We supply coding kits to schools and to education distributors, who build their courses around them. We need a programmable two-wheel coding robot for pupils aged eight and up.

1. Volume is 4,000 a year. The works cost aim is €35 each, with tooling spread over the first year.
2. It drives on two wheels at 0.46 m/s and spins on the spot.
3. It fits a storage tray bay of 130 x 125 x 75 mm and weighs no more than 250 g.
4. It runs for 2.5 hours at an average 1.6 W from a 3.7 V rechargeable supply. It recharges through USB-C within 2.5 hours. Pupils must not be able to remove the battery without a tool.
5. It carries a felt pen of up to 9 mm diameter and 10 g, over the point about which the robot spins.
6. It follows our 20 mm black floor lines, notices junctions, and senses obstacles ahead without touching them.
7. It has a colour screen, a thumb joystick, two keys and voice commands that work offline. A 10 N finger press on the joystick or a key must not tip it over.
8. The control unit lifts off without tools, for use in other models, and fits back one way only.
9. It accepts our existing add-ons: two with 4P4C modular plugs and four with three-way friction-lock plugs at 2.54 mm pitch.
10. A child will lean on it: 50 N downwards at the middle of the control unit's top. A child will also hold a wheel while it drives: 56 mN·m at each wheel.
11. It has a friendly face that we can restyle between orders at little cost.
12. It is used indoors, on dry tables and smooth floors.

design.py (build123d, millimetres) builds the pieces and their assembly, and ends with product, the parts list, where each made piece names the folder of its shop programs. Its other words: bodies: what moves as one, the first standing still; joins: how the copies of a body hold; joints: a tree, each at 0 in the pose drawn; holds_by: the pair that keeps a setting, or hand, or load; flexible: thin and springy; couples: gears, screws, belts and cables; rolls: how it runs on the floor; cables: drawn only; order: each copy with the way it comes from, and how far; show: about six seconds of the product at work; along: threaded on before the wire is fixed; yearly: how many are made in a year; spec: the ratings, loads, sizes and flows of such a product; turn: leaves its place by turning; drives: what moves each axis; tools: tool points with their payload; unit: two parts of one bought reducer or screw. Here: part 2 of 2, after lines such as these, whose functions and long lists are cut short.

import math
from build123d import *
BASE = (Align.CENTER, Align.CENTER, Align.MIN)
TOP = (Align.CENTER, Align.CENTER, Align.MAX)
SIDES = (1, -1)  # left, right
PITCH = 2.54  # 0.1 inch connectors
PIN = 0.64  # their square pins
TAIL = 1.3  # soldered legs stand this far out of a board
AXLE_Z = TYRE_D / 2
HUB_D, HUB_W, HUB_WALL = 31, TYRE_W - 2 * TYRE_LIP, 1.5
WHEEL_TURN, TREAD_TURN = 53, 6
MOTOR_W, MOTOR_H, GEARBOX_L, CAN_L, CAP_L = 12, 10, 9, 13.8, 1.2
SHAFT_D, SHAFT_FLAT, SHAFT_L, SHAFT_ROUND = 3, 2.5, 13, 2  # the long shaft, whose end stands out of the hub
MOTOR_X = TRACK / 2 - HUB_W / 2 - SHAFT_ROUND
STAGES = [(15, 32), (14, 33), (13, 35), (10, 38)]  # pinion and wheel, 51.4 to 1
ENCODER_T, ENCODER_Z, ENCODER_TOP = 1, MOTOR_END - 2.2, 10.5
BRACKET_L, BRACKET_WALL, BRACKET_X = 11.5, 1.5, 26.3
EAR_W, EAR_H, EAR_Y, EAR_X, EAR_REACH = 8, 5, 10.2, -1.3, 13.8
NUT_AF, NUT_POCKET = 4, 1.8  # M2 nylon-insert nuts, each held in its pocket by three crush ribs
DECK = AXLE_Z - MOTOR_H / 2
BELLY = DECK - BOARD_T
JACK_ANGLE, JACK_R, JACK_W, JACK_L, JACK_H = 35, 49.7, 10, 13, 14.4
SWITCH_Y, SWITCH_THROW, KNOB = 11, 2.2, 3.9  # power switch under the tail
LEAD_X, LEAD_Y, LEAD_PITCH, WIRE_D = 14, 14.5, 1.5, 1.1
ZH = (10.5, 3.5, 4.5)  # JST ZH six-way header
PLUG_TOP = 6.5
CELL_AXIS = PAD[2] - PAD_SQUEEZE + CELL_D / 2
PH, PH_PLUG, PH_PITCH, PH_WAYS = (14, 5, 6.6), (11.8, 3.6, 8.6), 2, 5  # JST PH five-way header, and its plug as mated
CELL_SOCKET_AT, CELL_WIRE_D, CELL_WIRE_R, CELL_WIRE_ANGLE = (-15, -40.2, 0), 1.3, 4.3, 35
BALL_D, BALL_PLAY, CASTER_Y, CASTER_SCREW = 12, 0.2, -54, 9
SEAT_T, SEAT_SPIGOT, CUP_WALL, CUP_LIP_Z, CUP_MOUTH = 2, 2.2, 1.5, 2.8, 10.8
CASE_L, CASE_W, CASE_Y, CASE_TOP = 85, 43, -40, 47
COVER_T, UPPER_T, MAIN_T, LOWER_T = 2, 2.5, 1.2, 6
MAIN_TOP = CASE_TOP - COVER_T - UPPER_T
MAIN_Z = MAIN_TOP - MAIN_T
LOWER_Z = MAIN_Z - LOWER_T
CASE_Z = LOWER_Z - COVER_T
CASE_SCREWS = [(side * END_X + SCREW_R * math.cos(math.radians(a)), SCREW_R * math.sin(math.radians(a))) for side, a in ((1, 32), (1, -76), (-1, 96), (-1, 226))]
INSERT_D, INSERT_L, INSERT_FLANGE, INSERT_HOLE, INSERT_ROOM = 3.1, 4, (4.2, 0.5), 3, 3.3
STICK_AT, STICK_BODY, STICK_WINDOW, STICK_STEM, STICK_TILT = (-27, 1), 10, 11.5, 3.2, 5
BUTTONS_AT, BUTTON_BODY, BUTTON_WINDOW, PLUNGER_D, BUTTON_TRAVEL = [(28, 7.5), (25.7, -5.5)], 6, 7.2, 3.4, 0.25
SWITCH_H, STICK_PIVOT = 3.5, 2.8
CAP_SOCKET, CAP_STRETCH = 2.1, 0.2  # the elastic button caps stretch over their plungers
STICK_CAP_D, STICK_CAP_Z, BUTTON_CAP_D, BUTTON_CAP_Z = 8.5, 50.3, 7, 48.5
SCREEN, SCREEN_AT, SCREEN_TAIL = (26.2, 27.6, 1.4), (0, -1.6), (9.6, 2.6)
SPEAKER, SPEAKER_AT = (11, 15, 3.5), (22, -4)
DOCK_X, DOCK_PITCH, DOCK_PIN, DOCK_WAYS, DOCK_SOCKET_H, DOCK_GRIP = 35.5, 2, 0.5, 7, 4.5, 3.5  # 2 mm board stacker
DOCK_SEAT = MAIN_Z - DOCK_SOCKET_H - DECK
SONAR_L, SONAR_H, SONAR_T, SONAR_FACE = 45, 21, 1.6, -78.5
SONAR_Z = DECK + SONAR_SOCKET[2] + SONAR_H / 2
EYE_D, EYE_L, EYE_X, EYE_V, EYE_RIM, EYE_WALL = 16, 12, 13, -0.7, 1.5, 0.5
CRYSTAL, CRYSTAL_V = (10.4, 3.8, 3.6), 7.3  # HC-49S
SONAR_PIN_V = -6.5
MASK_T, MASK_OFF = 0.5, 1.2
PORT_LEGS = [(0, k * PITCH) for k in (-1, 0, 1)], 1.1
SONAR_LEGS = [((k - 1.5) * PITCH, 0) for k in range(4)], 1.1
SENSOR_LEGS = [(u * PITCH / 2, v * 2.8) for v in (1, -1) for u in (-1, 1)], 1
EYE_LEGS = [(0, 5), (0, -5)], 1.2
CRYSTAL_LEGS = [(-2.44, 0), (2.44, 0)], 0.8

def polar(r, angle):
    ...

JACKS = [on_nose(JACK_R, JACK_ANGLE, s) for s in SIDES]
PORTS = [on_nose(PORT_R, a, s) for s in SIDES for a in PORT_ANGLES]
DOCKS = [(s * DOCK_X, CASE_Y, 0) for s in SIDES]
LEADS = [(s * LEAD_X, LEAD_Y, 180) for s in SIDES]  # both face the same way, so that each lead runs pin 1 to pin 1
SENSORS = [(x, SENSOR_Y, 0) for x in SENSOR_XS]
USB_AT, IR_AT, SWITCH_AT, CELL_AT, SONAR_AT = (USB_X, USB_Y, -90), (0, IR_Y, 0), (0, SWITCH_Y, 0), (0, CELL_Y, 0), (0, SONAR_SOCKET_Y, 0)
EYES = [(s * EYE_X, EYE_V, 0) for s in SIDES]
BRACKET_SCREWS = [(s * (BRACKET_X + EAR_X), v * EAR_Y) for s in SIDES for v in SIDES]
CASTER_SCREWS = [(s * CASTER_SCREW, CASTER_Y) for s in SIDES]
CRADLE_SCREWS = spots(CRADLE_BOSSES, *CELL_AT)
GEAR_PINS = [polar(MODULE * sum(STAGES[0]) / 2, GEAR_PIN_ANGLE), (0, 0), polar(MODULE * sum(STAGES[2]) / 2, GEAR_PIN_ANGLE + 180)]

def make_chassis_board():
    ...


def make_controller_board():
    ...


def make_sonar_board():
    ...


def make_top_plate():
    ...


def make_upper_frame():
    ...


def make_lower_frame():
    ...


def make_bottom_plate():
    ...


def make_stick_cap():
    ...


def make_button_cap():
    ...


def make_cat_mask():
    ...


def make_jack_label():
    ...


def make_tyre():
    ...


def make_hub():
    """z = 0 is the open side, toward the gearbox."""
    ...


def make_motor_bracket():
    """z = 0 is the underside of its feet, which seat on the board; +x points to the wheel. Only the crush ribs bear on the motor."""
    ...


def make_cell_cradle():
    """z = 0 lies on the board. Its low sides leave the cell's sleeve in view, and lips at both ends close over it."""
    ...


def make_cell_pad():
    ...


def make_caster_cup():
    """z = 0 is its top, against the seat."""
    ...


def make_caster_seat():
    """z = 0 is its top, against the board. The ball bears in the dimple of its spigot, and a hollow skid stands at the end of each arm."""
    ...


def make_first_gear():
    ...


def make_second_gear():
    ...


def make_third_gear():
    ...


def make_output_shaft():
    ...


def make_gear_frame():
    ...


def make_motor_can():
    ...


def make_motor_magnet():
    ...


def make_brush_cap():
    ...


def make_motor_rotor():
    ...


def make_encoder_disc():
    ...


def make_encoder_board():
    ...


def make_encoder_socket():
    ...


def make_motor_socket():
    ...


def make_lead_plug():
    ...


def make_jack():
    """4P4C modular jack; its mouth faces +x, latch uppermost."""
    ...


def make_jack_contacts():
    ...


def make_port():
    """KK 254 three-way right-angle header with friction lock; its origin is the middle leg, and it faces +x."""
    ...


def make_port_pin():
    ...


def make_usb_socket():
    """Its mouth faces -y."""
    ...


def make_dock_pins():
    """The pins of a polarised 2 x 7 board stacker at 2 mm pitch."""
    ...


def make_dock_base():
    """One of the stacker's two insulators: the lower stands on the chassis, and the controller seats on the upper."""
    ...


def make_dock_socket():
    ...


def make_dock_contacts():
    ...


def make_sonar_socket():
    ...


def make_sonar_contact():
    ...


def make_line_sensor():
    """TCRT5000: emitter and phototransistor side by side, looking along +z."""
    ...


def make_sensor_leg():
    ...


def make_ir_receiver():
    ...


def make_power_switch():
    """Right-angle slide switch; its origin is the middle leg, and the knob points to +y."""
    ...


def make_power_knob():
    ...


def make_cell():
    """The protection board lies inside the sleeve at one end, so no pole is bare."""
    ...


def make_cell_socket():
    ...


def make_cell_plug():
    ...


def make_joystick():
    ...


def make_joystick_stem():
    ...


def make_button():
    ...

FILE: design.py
def make_button_plunger():
    with BuildPart() as plunger:
        with Locations((0, 0, SWITCH_H - 0.4)):
            Cylinder(2.25, 1.2, align=TOP)
            Cylinder(PLUNGER_D / 2, BUTTON_CAP_Z + CAP_SOCKET - MAIN_TOP - SWITCH_H + 0.4, align=BASE)
    return plunger.part


def make_screen():
    with BuildPart() as screen:
        Box(*SCREEN, align=BASE)
        with Locations((0, 1, SCREEN[2])):  # polariser over the active area
            Box(23.4, 23.4, 0.15, align=BASE)
        with Locations((0, -SCREEN[1] / 2)):  # flex tail
            Box(*SCREEN_TAIL, 0.2, align=(Align.CENTER, Align.MAX, Align.MIN))
    return screen.part


def make_speaker():
    with BuildPart() as speaker:
        with BuildSketch():
            RectangleRounded(SPEAKER[0], SPEAKER[1], 1.5)
        extrude(amount=-SPEAKER[2])
        with BuildSketch(Plane.XY.offset(-SPEAKER[2])):  # diaphragm
            RectangleRounded(SPEAKER[0] - 2, SPEAKER[1] - 2, 2)
        extrude(amount=0.5, mode=Mode.SUBTRACT)
    return speaker.part


def make_insert():
    """z = 0 is the face of its flange, which bears under the bottom plate."""
    with BuildPart() as insert:
        Cylinder(INSERT_D / 2, INSERT_L - INSERT_FLANGE[1], align=BASE)
        chamfer(insert.edges().sort_by(Axis.Z)[-1], 0.3)
        Cylinder(INSERT_FLANGE[0] / 2, INSERT_FLANGE[1], align=TOP)
        Hole(1)
    return insert.part


# ---------------------------------------------------------------- bought: parts of the ultrasonic unit

def make_transducer():
    with BuildPart() as can:
        Cylinder(EYE_D / 2, EYE_L, align=BASE)
        fillet(can.edges().sort_by(Axis.Z)[-1], 0.5)
        with Locations((0, 0, 2)):
            Cylinder(EYE_D / 2 - EYE_WALL, EYE_L - 2 - EYE_WALL, align=BASE, mode=Mode.SUBTRACT)
            Cylinder(EYE_D / 2 - EYE_RIM, EYE_L, align=BASE, mode=Mode.SUBTRACT)
            Cylinder(4.5, 2.5, align=BASE)  # piezo disc
            with Locations((0, 0, 2.5)):
                Cone(1, 3.5, 1.8, align=BASE)  # resonator cone
        with Locations(*EYE_LEGS[0]):
            Cylinder(0.5, SONAR_T + TAIL, align=TOP)
    return can.part


def make_transducer_mesh():
    with BuildPart() as mesh:
        with BuildSketch(Plane.XY.offset(EYE_L - EYE_WALL)):
            Circle(EYE_D / 2 - EYE_WALL)
            with Locations(*[(u, v) for u in range(-6, 7) for v in range(-6, 7) if math.hypot(u, v) < EYE_D / 2 - EYE_RIM]):
                Rectangle(0.55, 0.55, mode=Mode.SUBTRACT)  # the weave
        extrude(amount=-0.2)
    return mesh.part


def make_crystal():
    with BuildPart() as crystal:
        with BuildSketch():
            SlotOverall(*CRYSTAL[:2])
        extrude(amount=CRYSTAL[2])
        fillet(crystal.faces().sort_by(Axis.Z)[-1].edges(), 0.4)
        with BuildSketch():
            SlotOverall(CRYSTAL[0] + 0.8, CRYSTAL[1] + 0.8)
        extrude(amount=1)
        with Locations(*CRYSTAL_LEGS[0]):
            Cylinder(0.22, SONAR_T + TAIL, align=TOP)
    return crystal.part


def make_sonar_header():
    """The insulator of four right-angle pins behind the sonar board, in that board's frame."""
    with BuildPart() as header:
        with Locations((0, -SONAR_H / 2)):
            Box(4 * PITCH, PITCH, PITCH, align=(Align.CENTER, Align.MIN, Align.MAX))
        with Locations(*[(u, -SONAR_H / 2, -PITCH / 2) for u, v in SONAR_LEGS[0]]):
            Box(PIN, 2 * PITCH, PIN, mode=Mode.SUBTRACT)
    return header.part


def make_sonar_pin():
    with BuildPart() as pin:
        with Locations((0, SONAR_PIN_V, -PITCH / 2)):
            Box(PIN, PIN, PITCH / 2 + SONAR_T + 0.6, align=BASE)
            with Locations((0, PIN / 2)):
                Box(PIN, SONAR_H / 2 + SONAR_PIN_V + 6, PIN, align=(Align.CENTER, Align.MAX, Align.CENTER))
    return pin.part


# ---------------------------------------------------------------- bought: fasteners

def pan_screw(d, length, head_d, head_h):
    with BuildPart() as screw:
        Cylinder(head_d / 2, head_h, align=BASE)
        fillet(screw.edges().sort_by(Axis.Z)[-1], 0.55 * head_h)
        with BuildSketch(Plane.XY.offset(head_h)):  # cross recess
            Rectangle(0.56 * head_d, 0.5)
            Rectangle(0.5, 0.56 * head_d)
        extrude(amount=-0.6 * head_h, mode=Mode.SUBTRACT)
        Cylinder(d / 2, length, align=TOP)
        chamfer(screw.edges().sort_by(Axis.Z)[0], 0.24)
    return screw.part


def make_case_screw():
    return pan_screw(2, 14, 4, 1.6)


def make_bracket_screw():
    return pan_screw(2, 8, 4, 1.6)


def make_cradle_screw():
    return pan_screw(2.2, 6.5, 4.2, 1.8)


def make_caster_screw():
    return pan_screw(2.2, 9.5, 4.2, 1.8)


def make_nut():
    with BuildPart() as nut:
        with BuildSketch():
            RegularPolygon(2, 6, major_radius=False)
            Circle(1, mode=Mode.SUBTRACT)
        extrude(amount=1.6)
        with Locations((0, 0, 1.6)):  # collar with the nylon ring
            Cone(1.9, 1.6, 0.6, align=BASE)
        Hole(1)
    return nut.part


def make_caster_ball():
    with BuildPart() as ball:
        Sphere(BALL_D / 2)
    return ball.part


# ---------------------------------------------------------------- places

def on_deck(x, y, heading=0):
    return Location((x, y, DECK), (0, 0, heading))


def under_deck(x, y, heading=0, about=(180, 0, 0)):
    return Location((x, y, BELLY), (0, 0, heading)) * Rot(*about)


def in_case(x, y, z):
    return Location((x, CASE_Y + y, z))


def lead(side, k):
    """The way of wire k of a motor lead: up from the encoder, out over the motor, and back down into the socket on the tail."""
    stations = [((MOTOR_X + ENCODER_Z - ZH[1] / 2, 0, AXLE_Z + ENCODER_TOP - ZH[2] + PLUG_TOP), (0, 0, 1), (0, 1, 0), LEAD_PITCH),
                ((15.5, 0.5, 40.3), (1, 0.15, 0.1), (-0.15, 1, 0), 1.35),
                ((23, 7.5, 38.6), (0.2, 0.87, -0.45), (-0.88, 0.36, 0.3), 1.35),
                ((18, 13.6, 31.5), (-0.6, 0.25, -0.76), (-0.78, 0, 0.62), 1.35),
                ((LEAD_X, LEAD_Y, DECK + PLUG_TOP), (0, 0, -1), (-1, 0, 0), LEAD_PITCH)]
    flip = (side, 1, 1)
    return [["chassis", [f * (p + (k - 2.5) * pitch * a) for f, p, a in zip(flip, point, across)], [f * w for f, w in zip(flip, way)]] for point, way, across, pitch in stations]


def cell_lead(k):
    """The way of wire k of the cell's lead: out of the sleeve, and in one arc forward and down into its plug."""
    x, y = CELL_SOCKET_AT[0] + (k - (PH_WAYS - 1) / 2) * PH_PITCH, CELL_SOCKET_AT[1] + CELL_WIRE_R
    angles = (90 - CELL_WIRE_ANGLE, 115, 180)
    return [["chassis", [x, y + u, DECK + PH_PLUG[2] + v], [0, *polar(1, a + 90)]] for a in angles for u, v in [polar(CELL_WIRE_R, a)]]


if __name__ == "__main__":
    motors = [Plane((s * MOTOR_X, 0, AXLE_Z), (0, s, 0), (s, 0, 0)).location for s in SIDES]
    encoder_sockets = [m * Location((0, ENCODER_TOP - ZH[2], ENCODER_Z - ZH[1] / 2), (-90, 0, 0)) for m in motors]
    motor_sockets = [on_deck(*place) for place in LEADS]
    ports = [under_deck(*place) if place[0] > 0 else on_deck(*place) for place in PORTS]
    sensors = [under_deck(*place) for place in SENSORS]
    switch = under_deck(*SWITCH_AT, about=(0, 180, 0))
    sonar = Location((0, SONAR_FACE + SONAR_T, SONAR_Z), (90, 0, 0))
    eyes = [sonar * Pos(x, y, SONAR_T) for x, y, _ in EYES]

    chassis_board, controller_board, sonar_board = make_chassis_board(), make_controller_board(), make_sonar_board()
    top_plate, upper_frame, lower_frame, bottom_plate = make_top_plate(), make_upper_frame(), make_lower_frame(), make_bottom_plate()
    stick_cap, button_cap, cat_mask, jack_label = make_stick_cap(), make_button_cap(), make_cat_mask(), make_jack_label()
    tyre, hub, motor_bracket = make_tyre(), make_hub(), make_motor_bracket()
    caster_cup, caster_seat, caster_ball = make_caster_cup(), make_caster_seat(), make_caster_ball()
    gear_frame, output_shaft, first_gear, second_gear, third_gear = make_gear_frame(), make_output_shaft(), make_first_gear(), make_second_gear(), make_third_gear()
    motor_can, motor_magnet, brush_cap, motor_rotor = make_motor_can(), make_motor_magnet(), make_brush_cap(), make_motor_rotor()
    encoder_disc, encoder_board, encoder_socket = make_encoder_disc(), make_encoder_board(), make_encoder_socket()
    motor_socket, lead_plug, jack, jack_contacts, port, port_pin = make_motor_socket(), make_lead_plug(), make_jack(), make_jack_contacts(), make_port(), make_port_pin()
    usb_socket, dock_pins, dock_base, dock_socket, dock_contacts = make_usb_socket(), make_dock_pins(), make_dock_base(), make_dock_socket(), make_dock_contacts()
    sonar_socket, sonar_contact, sonar_pin = make_sonar_socket(), make_sonar_contact(), make_sonar_pin()
    line_sensor, sensor_leg, ir_receiver, power_switch, power_knob = make_line_sensor(), make_sensor_leg(), make_ir_receiver(), make_power_switch(), make_power_knob()
    cell_cradle, cell_pad, cell, cell_socket, cell_plug = make_cell_cradle(), make_cell_pad(), make_cell(), make_cell_socket(), make_cell_plug()
    joystick, joystick_stem, button, button_plunger = make_joystick(), make_joystick_stem(), make_button(), make_button_plunger()
    screen, speaker, insert = make_screen(), make_speaker(), make_insert()
    transducer, transducer_mesh, crystal, sonar_header = make_transducer(), make_transducer_mesh(), make_crystal(), make_sonar_header()
    case_screw, bracket_screw, cradle_screw, caster_screw, nut = make_case_screw(), make_bracket_screw(), make_cradle_screw(), make_caster_screw(), make_nut()

    assembly = Compound(children=[
        Location((0, 0, BELLY)) * chassis_board,  # Chassis board-1
        *[on_deck(*place) * jack for place in JACKS],  # Jack
        *[on_deck(*place) * jack_contacts for place in JACKS],  # Jack contacts
        *[on_deck(*place) * Pos(-JACK_L / 2, 0, JACK_H) * jack_label for place in JACKS],  # Jack label
        *[place * port for place in ports],  # Port
        *[place * Pos(leg) * port_pin for place in ports for leg in PORT_LEGS[0]],  # Port pin
        on_deck(*USB_AT) * usb_socket,  # USB socket-1
        *[on_deck(*place) * dock_pins for place in DOCKS],  # Dock pins
        *[on_deck(*place) * Pos(0, 0, z) * dock_base for place in DOCKS for z in (0, DOCK_SEAT - DOCK_PITCH)],  # Dock base
        on_deck(*SONAR_AT) * sonar_socket,  # Sonar socket-1
        *[on_deck(*SONAR_AT) * Pos(leg) * sonar_contact for leg in SONAR_LEGS[0]],  # Sonar contact
        *[place * motor_socket for place in motor_sockets],  # Motor socket
        *[place * line_sensor for place in sensors],  # Line sensor
        *[place * Pos(leg) * sensor_leg for place in sensors for leg in SENSOR_LEGS[0]],  # Sensor leg
        on_deck(*IR_AT) * ir_receiver,  # IR receiver-1
        switch * power_switch,  # Power switch-1
        switch * Pos(-SWITCH_THROW / 2, 0) * power_knob,  # Power knob-1
        on_deck(*CELL_AT) * cell_pad,  # Cell pad-1
        on_deck(*CELL_AT) * Location((0, 0, CELL_AXIS), (0, 90, 0)) * cell,  # Cell-1
        on_deck(*CELL_AT) * cell_cradle,  # Cell cradle-1
        *[under_deck(*place) * cradle_screw for place in CRADLE_SCREWS],  # Cradle screw
        on_deck(*CELL_SOCKET_AT) * cell_socket,  # Cell socket-1
        on_deck(*CELL_SOCKET_AT) * cell_plug,  # Cell plug-1
        Location((0, CASTER_Y, BELLY)) * caster_seat,  # Caster seat-1
        Location((0, CASTER_Y, BELLY - SEAT_T)) * caster_cup,  # Caster cup-1
        Location((0, CASTER_Y, BALL_D / 2)) * caster_ball,  # Caster ball-1
        *[on_deck(*place) * caster_screw for place in CASTER_SCREWS],  # Caster screw
        *[m * gear_frame for m in motors],  # Gear frame
        *[m * Pos(GEAR_PINS[0]) * first_gear for m in motors],  # First gear
        *[m * second_gear for m in motors],  # Second gear
        *[m * Pos(GEAR_PINS[2]) * third_gear for m in motors],  # Third gear
        *[m * Rot(0, 0, WHEEL_TURN) * output_shaft for m in motors],  # Output shaft
        *[m * motor_can for m in motors],  # Motor can
        *[m * Rot(0, 0, a) * motor_magnet for m in motors for a in (0, 180)],  # Motor magnet
        *[m * brush_cap for m in motors],  # Brush cap
        *[m * motor_rotor for m in motors],  # Motor rotor
        *[m * encoder_disc for m in motors],  # Encoder disc
        *[m * encoder_board for m in motors],  # Encoder board
        *[place * encoder_socket for place in encoder_sockets],  # Encoder socket
        *[place * lead_plug for place in encoder_sockets + motor_sockets],  # Lead plug
        *[on_deck(s * BRACKET_X, 0, 90 - 90 * s) * motor_bracket for s in SIDES],  # Motor bracket
        *[under_deck(*place) * bracket_screw for place in BRACKET_SCREWS],  # Bracket screw
        *[Location((x, y, DECK + EAR_H - NUT_POCKET)) * nut for x, y in BRACKET_SCREWS],  # Bracket nut
        *[m * Location((0, 0, SHAFT_ROUND), (0, 0, WHEEL_TURN)) * hub for m in motors],  # Hub
        *[m * Location((0, 0, SHAFT_ROUND + HUB_W / 2), (0, 0, TREAD_TURN)) * tyre for m in motors],  # Tyre
        in_case(0, 0, MAIN_Z) * controller_board,  # Controller board-1
        in_case(0, 0, CASE_TOP - COVER_T) * top_plate,  # Top plate-1
        in_case(0, 0, MAIN_TOP) * upper_frame,  # Upper frame-1
        in_case(0, 0, LOWER_Z) * lower_frame,  # Lower frame-1
        in_case(0, 0, CASE_Z) * bottom_plate,  # Bottom plate-1
        *[in_case(x, y, CASE_Z) * insert for x, y in CASE_SCREWS],  # Insert
        *[in_case(x, y, CASE_TOP) * case_screw for x, y in CASE_SCREWS],  # Top screw
        *[in_case(s * DOCK_X, 0, MAIN_Z - DOCK_SOCKET_H) * dock_socket for s in SIDES],  # Dock socket
        *[in_case(s * DOCK_X, 0, MAIN_Z - DOCK_SOCKET_H) * dock_contacts for s in SIDES],  # Dock contacts
        in_case(*SCREEN_AT, MAIN_TOP) * screen,  # Screen-1
        in_case(*SPEAKER_AT, MAIN_Z) * speaker,  # Speaker-1
        in_case(*STICK_AT, MAIN_TOP) * joystick,  # Joystick-1
        in_case(*STICK_AT, MAIN_TOP) * joystick_stem,  # Joystick stem-1
        in_case(*STICK_AT, STICK_CAP_Z) * stick_cap,  # Stick cap-1
        *[in_case(x, y, MAIN_TOP) * button for x, y in BUTTONS_AT],  # Button
        *[in_case(x, y, MAIN_TOP) * button_plunger for x, y in BUTTONS_AT],  # Button plunger
        *[in_case(x, y, BUTTON_CAP_Z) * button_cap for x, y in BUTTONS_AT],  # Button cap
        sonar * sonar_board,  # Sonar board-1
        sonar * sonar_header,  # Sonar header-1
        *[sonar * Pos(leg) * sonar_pin for leg in SONAR_LEGS[0]],  # Sonar pin
        *[place * transducer for place in eyes],  # Transducer
        *[place * transducer_mesh for place in eyes],  # Transducer mesh
        sonar * Pos(0, CRYSTAL_V, SONAR_T) * crystal,  # Crystal-1
        sonar * Pos(0, 0, SONAR_T + MASK_OFF) * cat_mask,  # Cat mask-1
    ])


def copies(name, *numbers):
    return [f"{name}-{n}" for n in numbers]


def up_to(name, count):
    return copies(name, *range(1, count + 1))


def made(folder, material, finish):
    return {"folder": folder, "material": material, "finish": finish}


def bought(name, material, finish, grams, **more):
    return {"bought": name, "material": material, "finish": finish, "grams": grams, **more}


def motor_parts(n):
    names = ("Gear frame", "First gear", "Second gear", "Third gear", "Output shaft", "Motor can", "Brush cap", "Motor rotor", "Encoder disc", "Encoder board", "Encoder socket")
    return [f"{name}-{n}" for name in names] + copies("Motor magnet", 2 * n - 1, 2 * n)


GEARMOTOR = "N20 gear motor 6 V 0.41 A with 51:1 spur gearbox and Hall encoder"
JACK = "modular jack 4P4C, right-angle"
PORT = "KK 254 header, 3-way right-angle, friction lock"
DOCK = "board stacker header 2 x 7, 2 mm pitch, 1 A a pin, polarised"
DOCK_SOCKET = "socket strip 2 x 7, 2 mm pitch, surface mount, polarised"
SOCKET = "socket strip 1 x 4, 2.54 mm pitch"
HEADER = "pin header 1 x 4, 2.54 mm pitch, right-angle"
SENSOR = "reflective infrared sensor TCRT5000"
SLIDE = "slide switch SPDT 6 A 28 V, right-angle, 4.7 mm pitch"
STICK = "five-way navigation switch 10 x 10"
TACT = "tactile switch 6 x 6 x 8, surface mount, 1.6 N"
EYE = "ultrasonic transducer 40 kHz, 16 mm"
SMOKED = "#4a5062 clear"
WHEELS = [(1, 1, "left"), (2, -1, "right")]
TRAIN = [("third gear", "Third gear", "Output shaft", GEAR_PINS[2]), ("second gear", "Second gear", "Third gear", GEAR_PINS[1]),
         ("first gear", "First gear", "Second gear", GEAR_PINS[0]), ("rotor", "Motor rotor", "First gear", (0, 0))]
UP, DOWN, AHEAD, BEHIND = [0, 0, 1], [0, 0, -1], [0, -1, 0], [0, 1, 0]

product = {
    "name": "Two-wheel coding robot",
    "yearly": 4000,
    "pieces": {
        "Chassis board": made("chassis_board", "FR4", "black plastic"),
        "Controller board": made("controller_board", "FR4", "black plastic"),
        "Sonar board": made("sonar_board", "FR4", "#16335c plastic"),
        "Top plate": made("top_plate", "acrylic", SMOKED),
        "Upper frame": made("upper_frame", "acrylic", SMOKED),
        "Lower frame": made("lower_frame", "acrylic", SMOKED),
        "Bottom plate": made("bottom_plate", "acrylic", SMOKED),
        "Stick cap": made("stick_cap", "ABS", "#c4c2d2 plastic"),
        "Button cap": made("button_cap", "TPU", "clear"),
        "Cat mask": {**made("cat_mask", "card", "#504d55 plastic"), "flexible": True},
        "Jack label": made("jack_label", "PET", "#f5812a plastic"),
        "Tyre": made("tyre", "rubber NR", "black rubber"),
        "Hub": made("hub", "ABS", "white plastic"),
        "Motor bracket": made("motor_bracket", "ABS", "white plastic"),
        "Caster cup": made("caster_cup", "acetal (POM)", "white plastic"),
        "Caster seat": made("caster_seat", "acetal (POM)", "white plastic"),
        "Cell cradle": made("cell_cradle", "ABS", "black plastic"),
        "Cell pad": made("cell_pad", "foam", "black foam"),
        "Caster ball": {"bought": "BALL 12"},
        "Gear frame": bought(GEARMOTOR, "brass", "brass", 2.7),
        "First gear": bought(GEARMOTOR, "steel", "blackened steel", 0.2),
        "Second gear": bought(GEARMOTOR, "steel", "blackened steel", 0.2),
        "Third gear": bought(GEARMOTOR, "steel", "blackened steel", 0.2),
        "Output shaft": bought(GEARMOTOR, "steel", "steel", 0.8),
        "Motor can": bought(GEARMOTOR, "steel", "zinc steel", 2.2),
        "Motor magnet": bought(GEARMOTOR, "ferrite", "dark grey paint", 0.5),
        "Brush cap": bought(GEARMOTOR, "PA6", "black plastic", 0.3),
        "Motor rotor": bought(GEARMOTOR, "steel", "copper", 2.4),
        "Encoder disc": bought(GEARMOTOR, "ferrite", "black plastic", 0.4),
        "Encoder board": bought(GEARMOTOR, "FR4", "black plastic", 0.5),
        "Encoder socket": bought(GEARMOTOR, "PA6", "white plastic", 0.2),
        "Motor socket": bought("JST ZH header, 6-way, 1 A", "PA6", "white plastic", 0.2),
        "Lead plug": bought("JST ZH plug, 6-way, 1 A", "PA6", "white plastic", 0.2),
        "Jack": bought(JACK, "PBT", "black plastic", 1.5),
        "Jack contacts": bought(JACK, "phosphor bronze", "gold", 0.06),
        "Port": bought(PORT, "PA6", "white plastic", 0.2),
        "Port pin": bought(PORT, "brass", "tin", 0.06),
        "USB socket": bought("USB-C receptacle, 16 pins, 5 V 3 A", "stainless steel", "stainless steel", 0.8),
        "Dock pins": bought(DOCK, "phosphor bronze", "gold", 0.7),
        "Dock base": bought(DOCK, "PA6", "black plastic", 0.15),
        "Dock socket": bought(DOCK_SOCKET, "PA6", "black plastic", 0.25),
        "Dock contacts": bought(DOCK_SOCKET, "phosphor bronze", "gold", 0.3),
        "Sonar socket": bought(SOCKET, "PBT", "black plastic", 0.25),
        "Sonar contact": bought(SOCKET, "phosphor bronze", "tin", 0.05),
        "Sonar header": bought(HEADER, "PBT", "black plastic", 0.08),
        "Sonar pin": bought(HEADER, "brass", "tin", 0.045),
        "Line sensor": bought(SENSOR, "PC", "black plastic", 0.3),
        "Sensor leg": bought(SENSOR, "copper", "tin", 0.01),
        "IR receiver": bought("infrared receiver VS1838B, 38 kHz, 2.7 to 5.5 V", "epoxy", "black plastic", 0.3),
        "Power switch": bought(SLIDE, "steel", "zinc steel", 1.3),
        "Power knob": bought(SLIDE, "acetal (POM)", "black plastic", 0.2),
        "Cell": bought("lithium-ion pack 14500, 3.7 V 1100 mAh 4 A, sleeved, with protection board, thermistor and lead", "steel", "#2446b4 plastic", 22),
        "Cell socket": bought("JST PH header, 5-way, 2 A a pin, surface mount", "PA6", "white plastic", 0.5),
        "Cell plug": bought("JST PH plug, 5-way, 2 A a pin", "PA6", "white plastic", 0.3),
        "Joystick": bought(STICK, "stainless steel", "stainless steel", 0.7),
        "Joystick stem": bought(STICK, "PA6", "black plastic", 0.2),
        "Button": bought(TACT, "stainless steel", "stainless steel", 0.2),
        "Button plunger": bought(TACT, "PA6", "black plastic", 0.1),
        "Screen": bought("colour LCD 1.3 inch, 3.3 V 0.1 W, with flex tail", "glass", "#232838 plastic", 3),
        "Speaker": bought("micro speaker 15 x 11, 32 ohm 0.5 W, surface mount", "steel", "black plastic", 1.5),
        "Transducer": bought(EYE, "aluminium", "aluminium", 1.9),
        "Transducer mesh": bought(EYE, "stainless steel", "#38383e paint", 0.1),
        "Crystal": bought("quartz crystal HC-49S, 8 MHz", "steel", "nickel", 0.5),
        "Insert": bought("knurled heat-set insert M2 x 4 with flange", "brass", "brass", 0.15,
                         threads=[{"male": False, "d": 2, "pitch": 0.4, "from": [0, 0, -INSERT_FLANGE[1]], "to": [0, 0, INSERT_L - INSERT_FLANGE[1]]}]),
        "Top screw": {"bought": "ISO7045 M2x14", "finish": "nickel"},
        "Bracket screw": {"bought": "ISO7045 M2x8", "finish": "nickel"},
        "Bracket nut": {"bought": "ISO10511 M2", "finish": "nickel"},
        "Caster screw": {"bought": "TAPPING 2.2x9.5", "finish": "blackened steel"},
        "Cradle screw": {"bought": "TAPPING 2.2x6.5", "finish": "blackened steel"},
    },
    "bodies": {
        "chassis": ["Chassis board-1"],
        **{f"{side} wheel": [f"Output shaft-{n}", f"Hub-{n}", f"Tyre-{n}"] for n, s, side in WHEELS},
        **{f"{side} {name}": [f"{piece}-{n}"] + [f"Encoder disc-{n}"] * (name == "rotor") for n, s, side in WHEELS for name, piece, _, _ in TRAIN},
        "caster ball": ["Caster ball-1"],
        "joystick": ["Joystick stem-1", "Stick cap-1"],
        "button A": ["Button plunger-1", "Button cap-1"],
        "button B": ["Button plunger-2", "Button cap-2"],
        "power knob": ["Power knob-1"],
    },

    "joins": [
        *[[part, "Chassis board-1", "solder"] for part in up_to("Jack", 2) + up_to("Port pin", 12) + up_to("Dock pins", 2) + up_to("Motor socket", 2) + up_to("Sensor leg", 16)
          + up_to("Sonar contact", 4) + ["USB socket-1", "IR receiver-1", "Power switch-1", "Cell socket-1"]],
        *[[part, "Controller board-1", "solder"] for part in up_to("Dock contacts", 2) + up_to("Button", 2) + ["Joystick-1", "Speaker-1", "Screen-1"]],
        *[[part, "Sonar board-1", "solder"] for part in up_to("Transducer", 2) + up_to("Sonar pin", 4) + ["Crystal-1"]],
        ["Screen-1", "Controller board-1", "glue"],  # its tail is soldered, and its back stuck down by thin tape
        # The tyres are stretched on, the labels and the pad are self-adhesive, and plugs and sockets hold by sprung contacts
        *[join for n in (1, 2) for join in (
            [f"Hub-{n}", f"Output shaft-{n}", "press"], [f"Tyre-{n}", f"Hub-{n}", "press"], [f"Jack label-{n}", f"Jack-{n}", "glue"],
            [f"Dock contacts-{n}", f"Dock pins-{n}", "press"], [f"Button cap-{n}", f"Button plunger-{n}", "press"], ["Cat mask-1", f"Transducer-{n}", "press"],
            [f"Lead plug-{n}", f"Encoder socket-{n}", "press"], [f"Lead plug-{n + 2}", f"Motor socket-{n}", "press"])],
        *[[f"Dock base-{n}", f"Dock pins-{(n + 1) // 2}", "press"] for n in (1, 2, 3, 4)],
        *[[f"Dock socket-{n}", f"Dock contacts-{n}", "press"] for n in (1, 2)],
        ["Cell pad-1", "Chassis board-1", "glue"],
        ["Cell plug-1", "Cell socket-1", "press"],
        *[[f"Motor bracket-{n}", f"Gear frame-{n}", "press"] for n in (1, 2)],
        *[[f"Bracket nut-{n}", f"Motor bracket-{(n + 1) // 2}", "press"] for n in (1, 2, 3, 4)],
        *[[part, "Bottom plate-1", "press"] for part in up_to("Insert", 4)],  # pushed in hot
        ["Stick cap-1", "Joystick stem-1", "press"],
        *[[f"Sonar pin-{n}", f"Sonar contact-{n}", "press"] for n in (1, 2, 3, 4)],
    ],
    "joints": [
        *[{"name": f"{side} wheel", "type": "hinge", "on": "chassis", "moves": f"{side} wheel", "at": [s * MOTOR_X, 0, AXLE_Z], "axis": [1, 0, 0]} for n, s, side in WHEELS],
        *[{"name": f"{side} {name}", "type": "hinge", "on": "chassis", "moves": f"{side} {name}", "at": [s * (MOTOR_X - GEARBOX_L / 2), s * pin[0], AXLE_Z + pin[1]], "axis": [1, 0, 0]}
          for n, s, side in WHEELS for name, _, _, pin in TRAIN],
        {"name": "caster", "type": "ball", "on": "chassis", "moves": "caster ball", "at": [0, CASTER_Y, BALL_D / 2], "axis": [1, 0, 0]},
        # The stick doesn't turn, and its fifth way is a push of 0.15 inside the switch; stick and buttons spring back on domes
        {"name": "joystick", "type": "ball", "on": "chassis", "moves": "joystick", "at": [STICK_AT[0], CASE_Y + STICK_AT[1], MAIN_TOP + STICK_PIVOT], "axis": UP,
         "range": {"tilt": [-STICK_TILT, STICK_TILT], "lean": [-STICK_TILT, STICK_TILT], "turn": [-1, 1]}, "holds_by": ["Joystick stem-1", "Joystick-1"]},
        *[{"name": f"button {key}", "type": "slide", "on": "chassis", "moves": f"button {key}", "at": [x, CASE_Y + y, MAIN_TOP + SWITCH_H], "axis": DOWN,
           "range": [0, BUTTON_TRAVEL], "holds_by": [f"Button plunger-{n}", f"Button-{n}"]} for n, key, (x, y) in zip((1, 2), "AB", BUTTONS_AT)],
        {"name": "power", "type": "slide", "on": "chassis", "moves": "power knob", "at": [0, SWITCH_Y + 6.2, BELLY - 3.25], "axis": [-1, 0, 0],
         "range": [0, SWITCH_THROW], "holds_by": ["Power knob-1", "Power switch-1"]},
    ],
    "couples": [{"follows": f"{side} {name}", "drive": f"{side} {TRAIN[k - 1][0] if k else 'wheel'}", "ratio": -STAGES[3 - k][1] / STAGES[3 - k][0],
                 "between": [f"{piece}-{n}", f"{mate}-{n}"], "unit": True} for n, s, side in WHEELS for k, (name, piece, mate, _) in enumerate(TRAIN)],
    # From 5 V through the bridge each gearmotor runs at 230 rpm unloaded (0.53 m/s), and stalls at 56 mN m and 0.35 A; a quarter of that is its rating.
    # The firmware holds it to 200 rpm (0.46 m/s) by its encoder.
    "drives": [{"joint": f"{side} wheel", "by": [f"Motor can-{n}", f"Output shaft-{n}"], "rated": 0.014, "peak": 0.056, "speed": 1380, "brake": False} for n, s, side in WHEELS],
    "rolls": {"along": AHEAD, "wheels": [["left wheel", "Tyre-1"], ["right wheel", "Tyre-2"], ["caster.turn", "Caster ball-1"]]},
    "tools": [{"on": "Chassis board-1", "at": [0, 0, 0], "payload_kg": 0.01}],  # the tip of a felt pen that stands in the hole on the axle line
    # Rails
    #   VBUS    5 V from the USB-C socket: 0.75 A to a switching charger (0.8 A into the pack), which reads the pack's thermistor, and through a diode each to VSYS and +5V.
    #           A TVS array at the socket clamps it and both data lines, each to ground alone, so that it is dead without a cable.
    #   VBAT    3.7 V from the pack (4 A; its own protection board), by two wires and pins a pole (4 A), behind a 3.5 A resettable fuse.
    #           0.43 A on average; 3.3 A at the peak, from a cell at 3.5 V behind 0.17 ohm.
    #   VSYS    the cell through a 4 A FET, or USB, which turns that FET off, so that the charger sees the cell alone.
    #           The 6 A power switch cuts it, and with it both drives; charging and programming go on.
    #   VDRIVE  5 V from the TPS61022 boost converter (6.5 A switch, 7 A coil), 1.7 A at the peak: DRV8847 bridge 0.7, VPORT 0.5, +5V 0.5.
    #   VPORT   jacks and ports, behind a 0.5 A resettable fuse. Each of their signals has 1k in series and a Schottky clamp to +3V3.
    #   +5V     from VDRIVE or VBUS through diodes: sonar, the chassis' regulator and, by the docking pins, the controller.
    #   +3V3    0.1 A from the chassis' AP2112K: helper processor, encoders, line sensors and infrared receiver.
    #   +3V3    0.5 A from the controller's TLV62569 step-down converter: ESP32, screen, gyroscope and USB bridge.
    # Run time: both motors 0.15 A (12 mN m a wheel, more than the tyres can pass on), controller 0.115, chassis and sonar 0.03 (the line sensors' beams are pulsed):
    #   0.295 A x 5 V / 0.93 = 1.6 W, or 0.43 A from 1100 mAh for 2.5 hours.
    # Left motor: bridge A of the DRV8847 (0.7 A, chopped at 0.35 A), wires 1 and 6 of the left lead. Right motor: bridge B, wires 1 and 6 of the right lead (0.35 A stalled; 26 AWG, 1 A plugs).
    # Encoders: +3V3 and ground on wires 2 and 5, phases A and B on wires 3 and 4, to the helper processor.
    # Cell lead, 24 AWG: plus on wires 1 and 2, thermistor on 3, minus on 4 and 5.
    # Line sensors, infrared receiver and sonar socket: board tracks to the helper processor. There is no brake, stop button or fan.
    "cables": [*[{"d": WIRE_D, "finish": "black rubber", "through": lead(s, k)} for s in SIDES for k in range(6)],
               *[{"d": CELL_WIRE_D, "finish": f"{colour} plastic", "through": cell_lead(k)} for k, colour in enumerate(("red", "red", "white", "black", "black"))]],
    "order": [
        {"put": ["Chassis board-1"]},
        {"put": ["USB socket-1", "Cell socket-1", "IR receiver-1", *up_to("Motor socket", 2)], "from": UP, "travel": 15},
        {"put": ["Sonar socket-1", *up_to("Sonar contact", 4)], "from": UP, "travel": 15},
        *[{"put": [f"Jack-{n}", f"Jack contacts-{n}"], "from": UP, "travel": 15} for n in (1, 2)],
        *[{"put": [f"Dock pins-{n}", *copies("Dock base", 2 * n - 1, 2 * n)], "from": UP, "travel": 15} for n in (1, 2)],
        *[{"put": [f"Port-{n}", *copies("Port pin", 3 * n - 2, 3 * n - 1, 3 * n)], "from": DOWN if n < 3 else UP, "travel": 15} for n in (1, 2, 3, 4)],
        *[{"put": [f"Line sensor-{n}", *copies("Sensor leg", *range(4 * n - 3, 4 * n + 1))], "from": DOWN, "travel": 15} for n in (1, 2, 3, 4)],
        {"put": ["Power switch-1", "Power knob-1"], "from": DOWN, "travel": 15},
        {"put": up_to("Jack label", 2), "from": UP, "travel": 15},
        {"group": "caster", "steps": [{"put": ["Caster cup-1"]}, {"put": ["Caster ball-1"], "from": UP, "travel": 20}, {"put": ["Caster seat-1"], "from": UP, "travel": 15}]},
        {"put": ["@caster"], "from": DOWN, "travel": 20},
        {"put": up_to("Caster screw", 2), "from": UP, "travel": 20},
        *[step for n, s, side in WHEELS for step in (
            {"group": f"{side} drive", "steps": [
                {"put": [f"Motor bracket-{n}"]},
                {"put": copies("Bracket nut", 2 * n - 1, 2 * n), "from": UP, "travel": 15},
                {"put": motor_parts(n), "from": DOWN, "travel": 25}]},
            {"put": [f"@{side} drive"], "from": UP, "travel": 25})],
        {"put": up_to("Bracket screw", 4), "from": DOWN, "travel": 20},
        {"put": up_to("Lead plug", 4), "from": UP, "travel": 20},
        *[step for n, s, side in WHEELS for step in (
            {"group": f"{side} wheel", "steps": [{"put": [f"Hub-{n}"]}, {"put": [f"Tyre-{n}"], "from": [s, 0, 0], "travel": 20}]},
            {"put": [f"@{side} wheel"], "from": [s, 0, 0], "travel": 25})],
        {"put": ["Cell pad-1"], "from": UP, "travel": 15},
        {"put": ["Cell-1"], "from": UP, "travel": 25},
        {"put": ["Cell cradle-1"], "from": UP, "travel": 25},
        {"put": up_to("Cradle screw", 3), "from": DOWN, "travel": 20},
        {"put": ["Cell plug-1"], "from": UP, "travel": 15},
        {"group": "main board", "steps": [
            {"put": ["Controller board-1"]},
            *[{"put": [f"Dock socket-{n}", f"Dock contacts-{n}"], "from": DOWN, "travel": 15} for n in (1, 2)],
            {"put": ["Speaker-1"], "from": DOWN, "travel": 15},
            {"put": ["Joystick-1", "Joystick stem-1"], "from": UP, "travel": 15},
            *[{"put": [f"Button-{n}", f"Button plunger-{n}"], "from": UP, "travel": 15} for n in (1, 2)],
            {"put": ["Screen-1"], "from": UP, "travel": 15}]},
        {"group": "controller", "steps": [
            {"put": ["Bottom plate-1"]},
            {"put": up_to("Insert", 4), "from": DOWN, "travel": 15},
            {"put": ["Lower frame-1"], "from": UP, "travel": 15},
            {"put": ["@main board"], "from": UP, "travel": 15},
            {"put": ["Upper frame-1"], "from": UP, "travel": 15},
            {"put": ["Top plate-1"], "from": UP, "travel": 15},
            {"put": up_to("Top screw", 4), "from": UP, "travel": 20},
            {"put": ["Stick cap-1", *up_to("Button cap", 2)], "from": UP, "travel": 15}]},
        {"put": ["@controller"], "from": UP, "travel": 25},
        {"group": "sonar", "steps": [
            {"put": ["Sonar board-1"]},
            {"put": ["Sonar header-1", *up_to("Sonar pin", 4)], "from": BEHIND, "travel": 15},
            {"put": ["Crystal-1"], "from": AHEAD, "travel": 15},
            *[{"put": [f"Transducer-{n}", f"Transducer mesh-{n}"], "from": AHEAD, "travel": 15} for n in (1, 2)],
            {"put": ["Cat mask-1"], "from": AHEAD, "travel": 20}]},
        {"put": ["@sonar"], "from": UP, "travel": 40},
    ],
    "show": [
        {"move": {"power": SWITCH_THROW}, "seconds": 0.3},
        {"light": True, "seconds": 0.2},
        {"move": {"button A": BUTTON_TRAVEL}, "seconds": 0.2},
        {"move": {"button A": 0, "joystick.tilt": STICK_TILT}, "seconds": 0.3},
        {"move": {"roll": 160, "joystick.tilt": 0}, "seconds": 2},
        {"move": {"button B": BUTTON_TRAVEL}, "seconds": 0.2},
        {"move": {"roll": -40, "button B": 0}, "seconds": 2},
        {"move": {"roll": 0}, "seconds": 0.8},
    ],
    "spec": {"grams": 190,
             "volts": 3.7, "watts": 1.6, "run_hours": 2.5,
             "loads": [{"on": "Top plate-1", "newtons": 50, "way": DOWN, "at": [0, CASE_Y, CASE_TOP]},  # a hand that leans on it
                       *[{"joint": f"{side} wheel", "newton_metres": 0.056} for n, s, side in WHEELS]]},
}
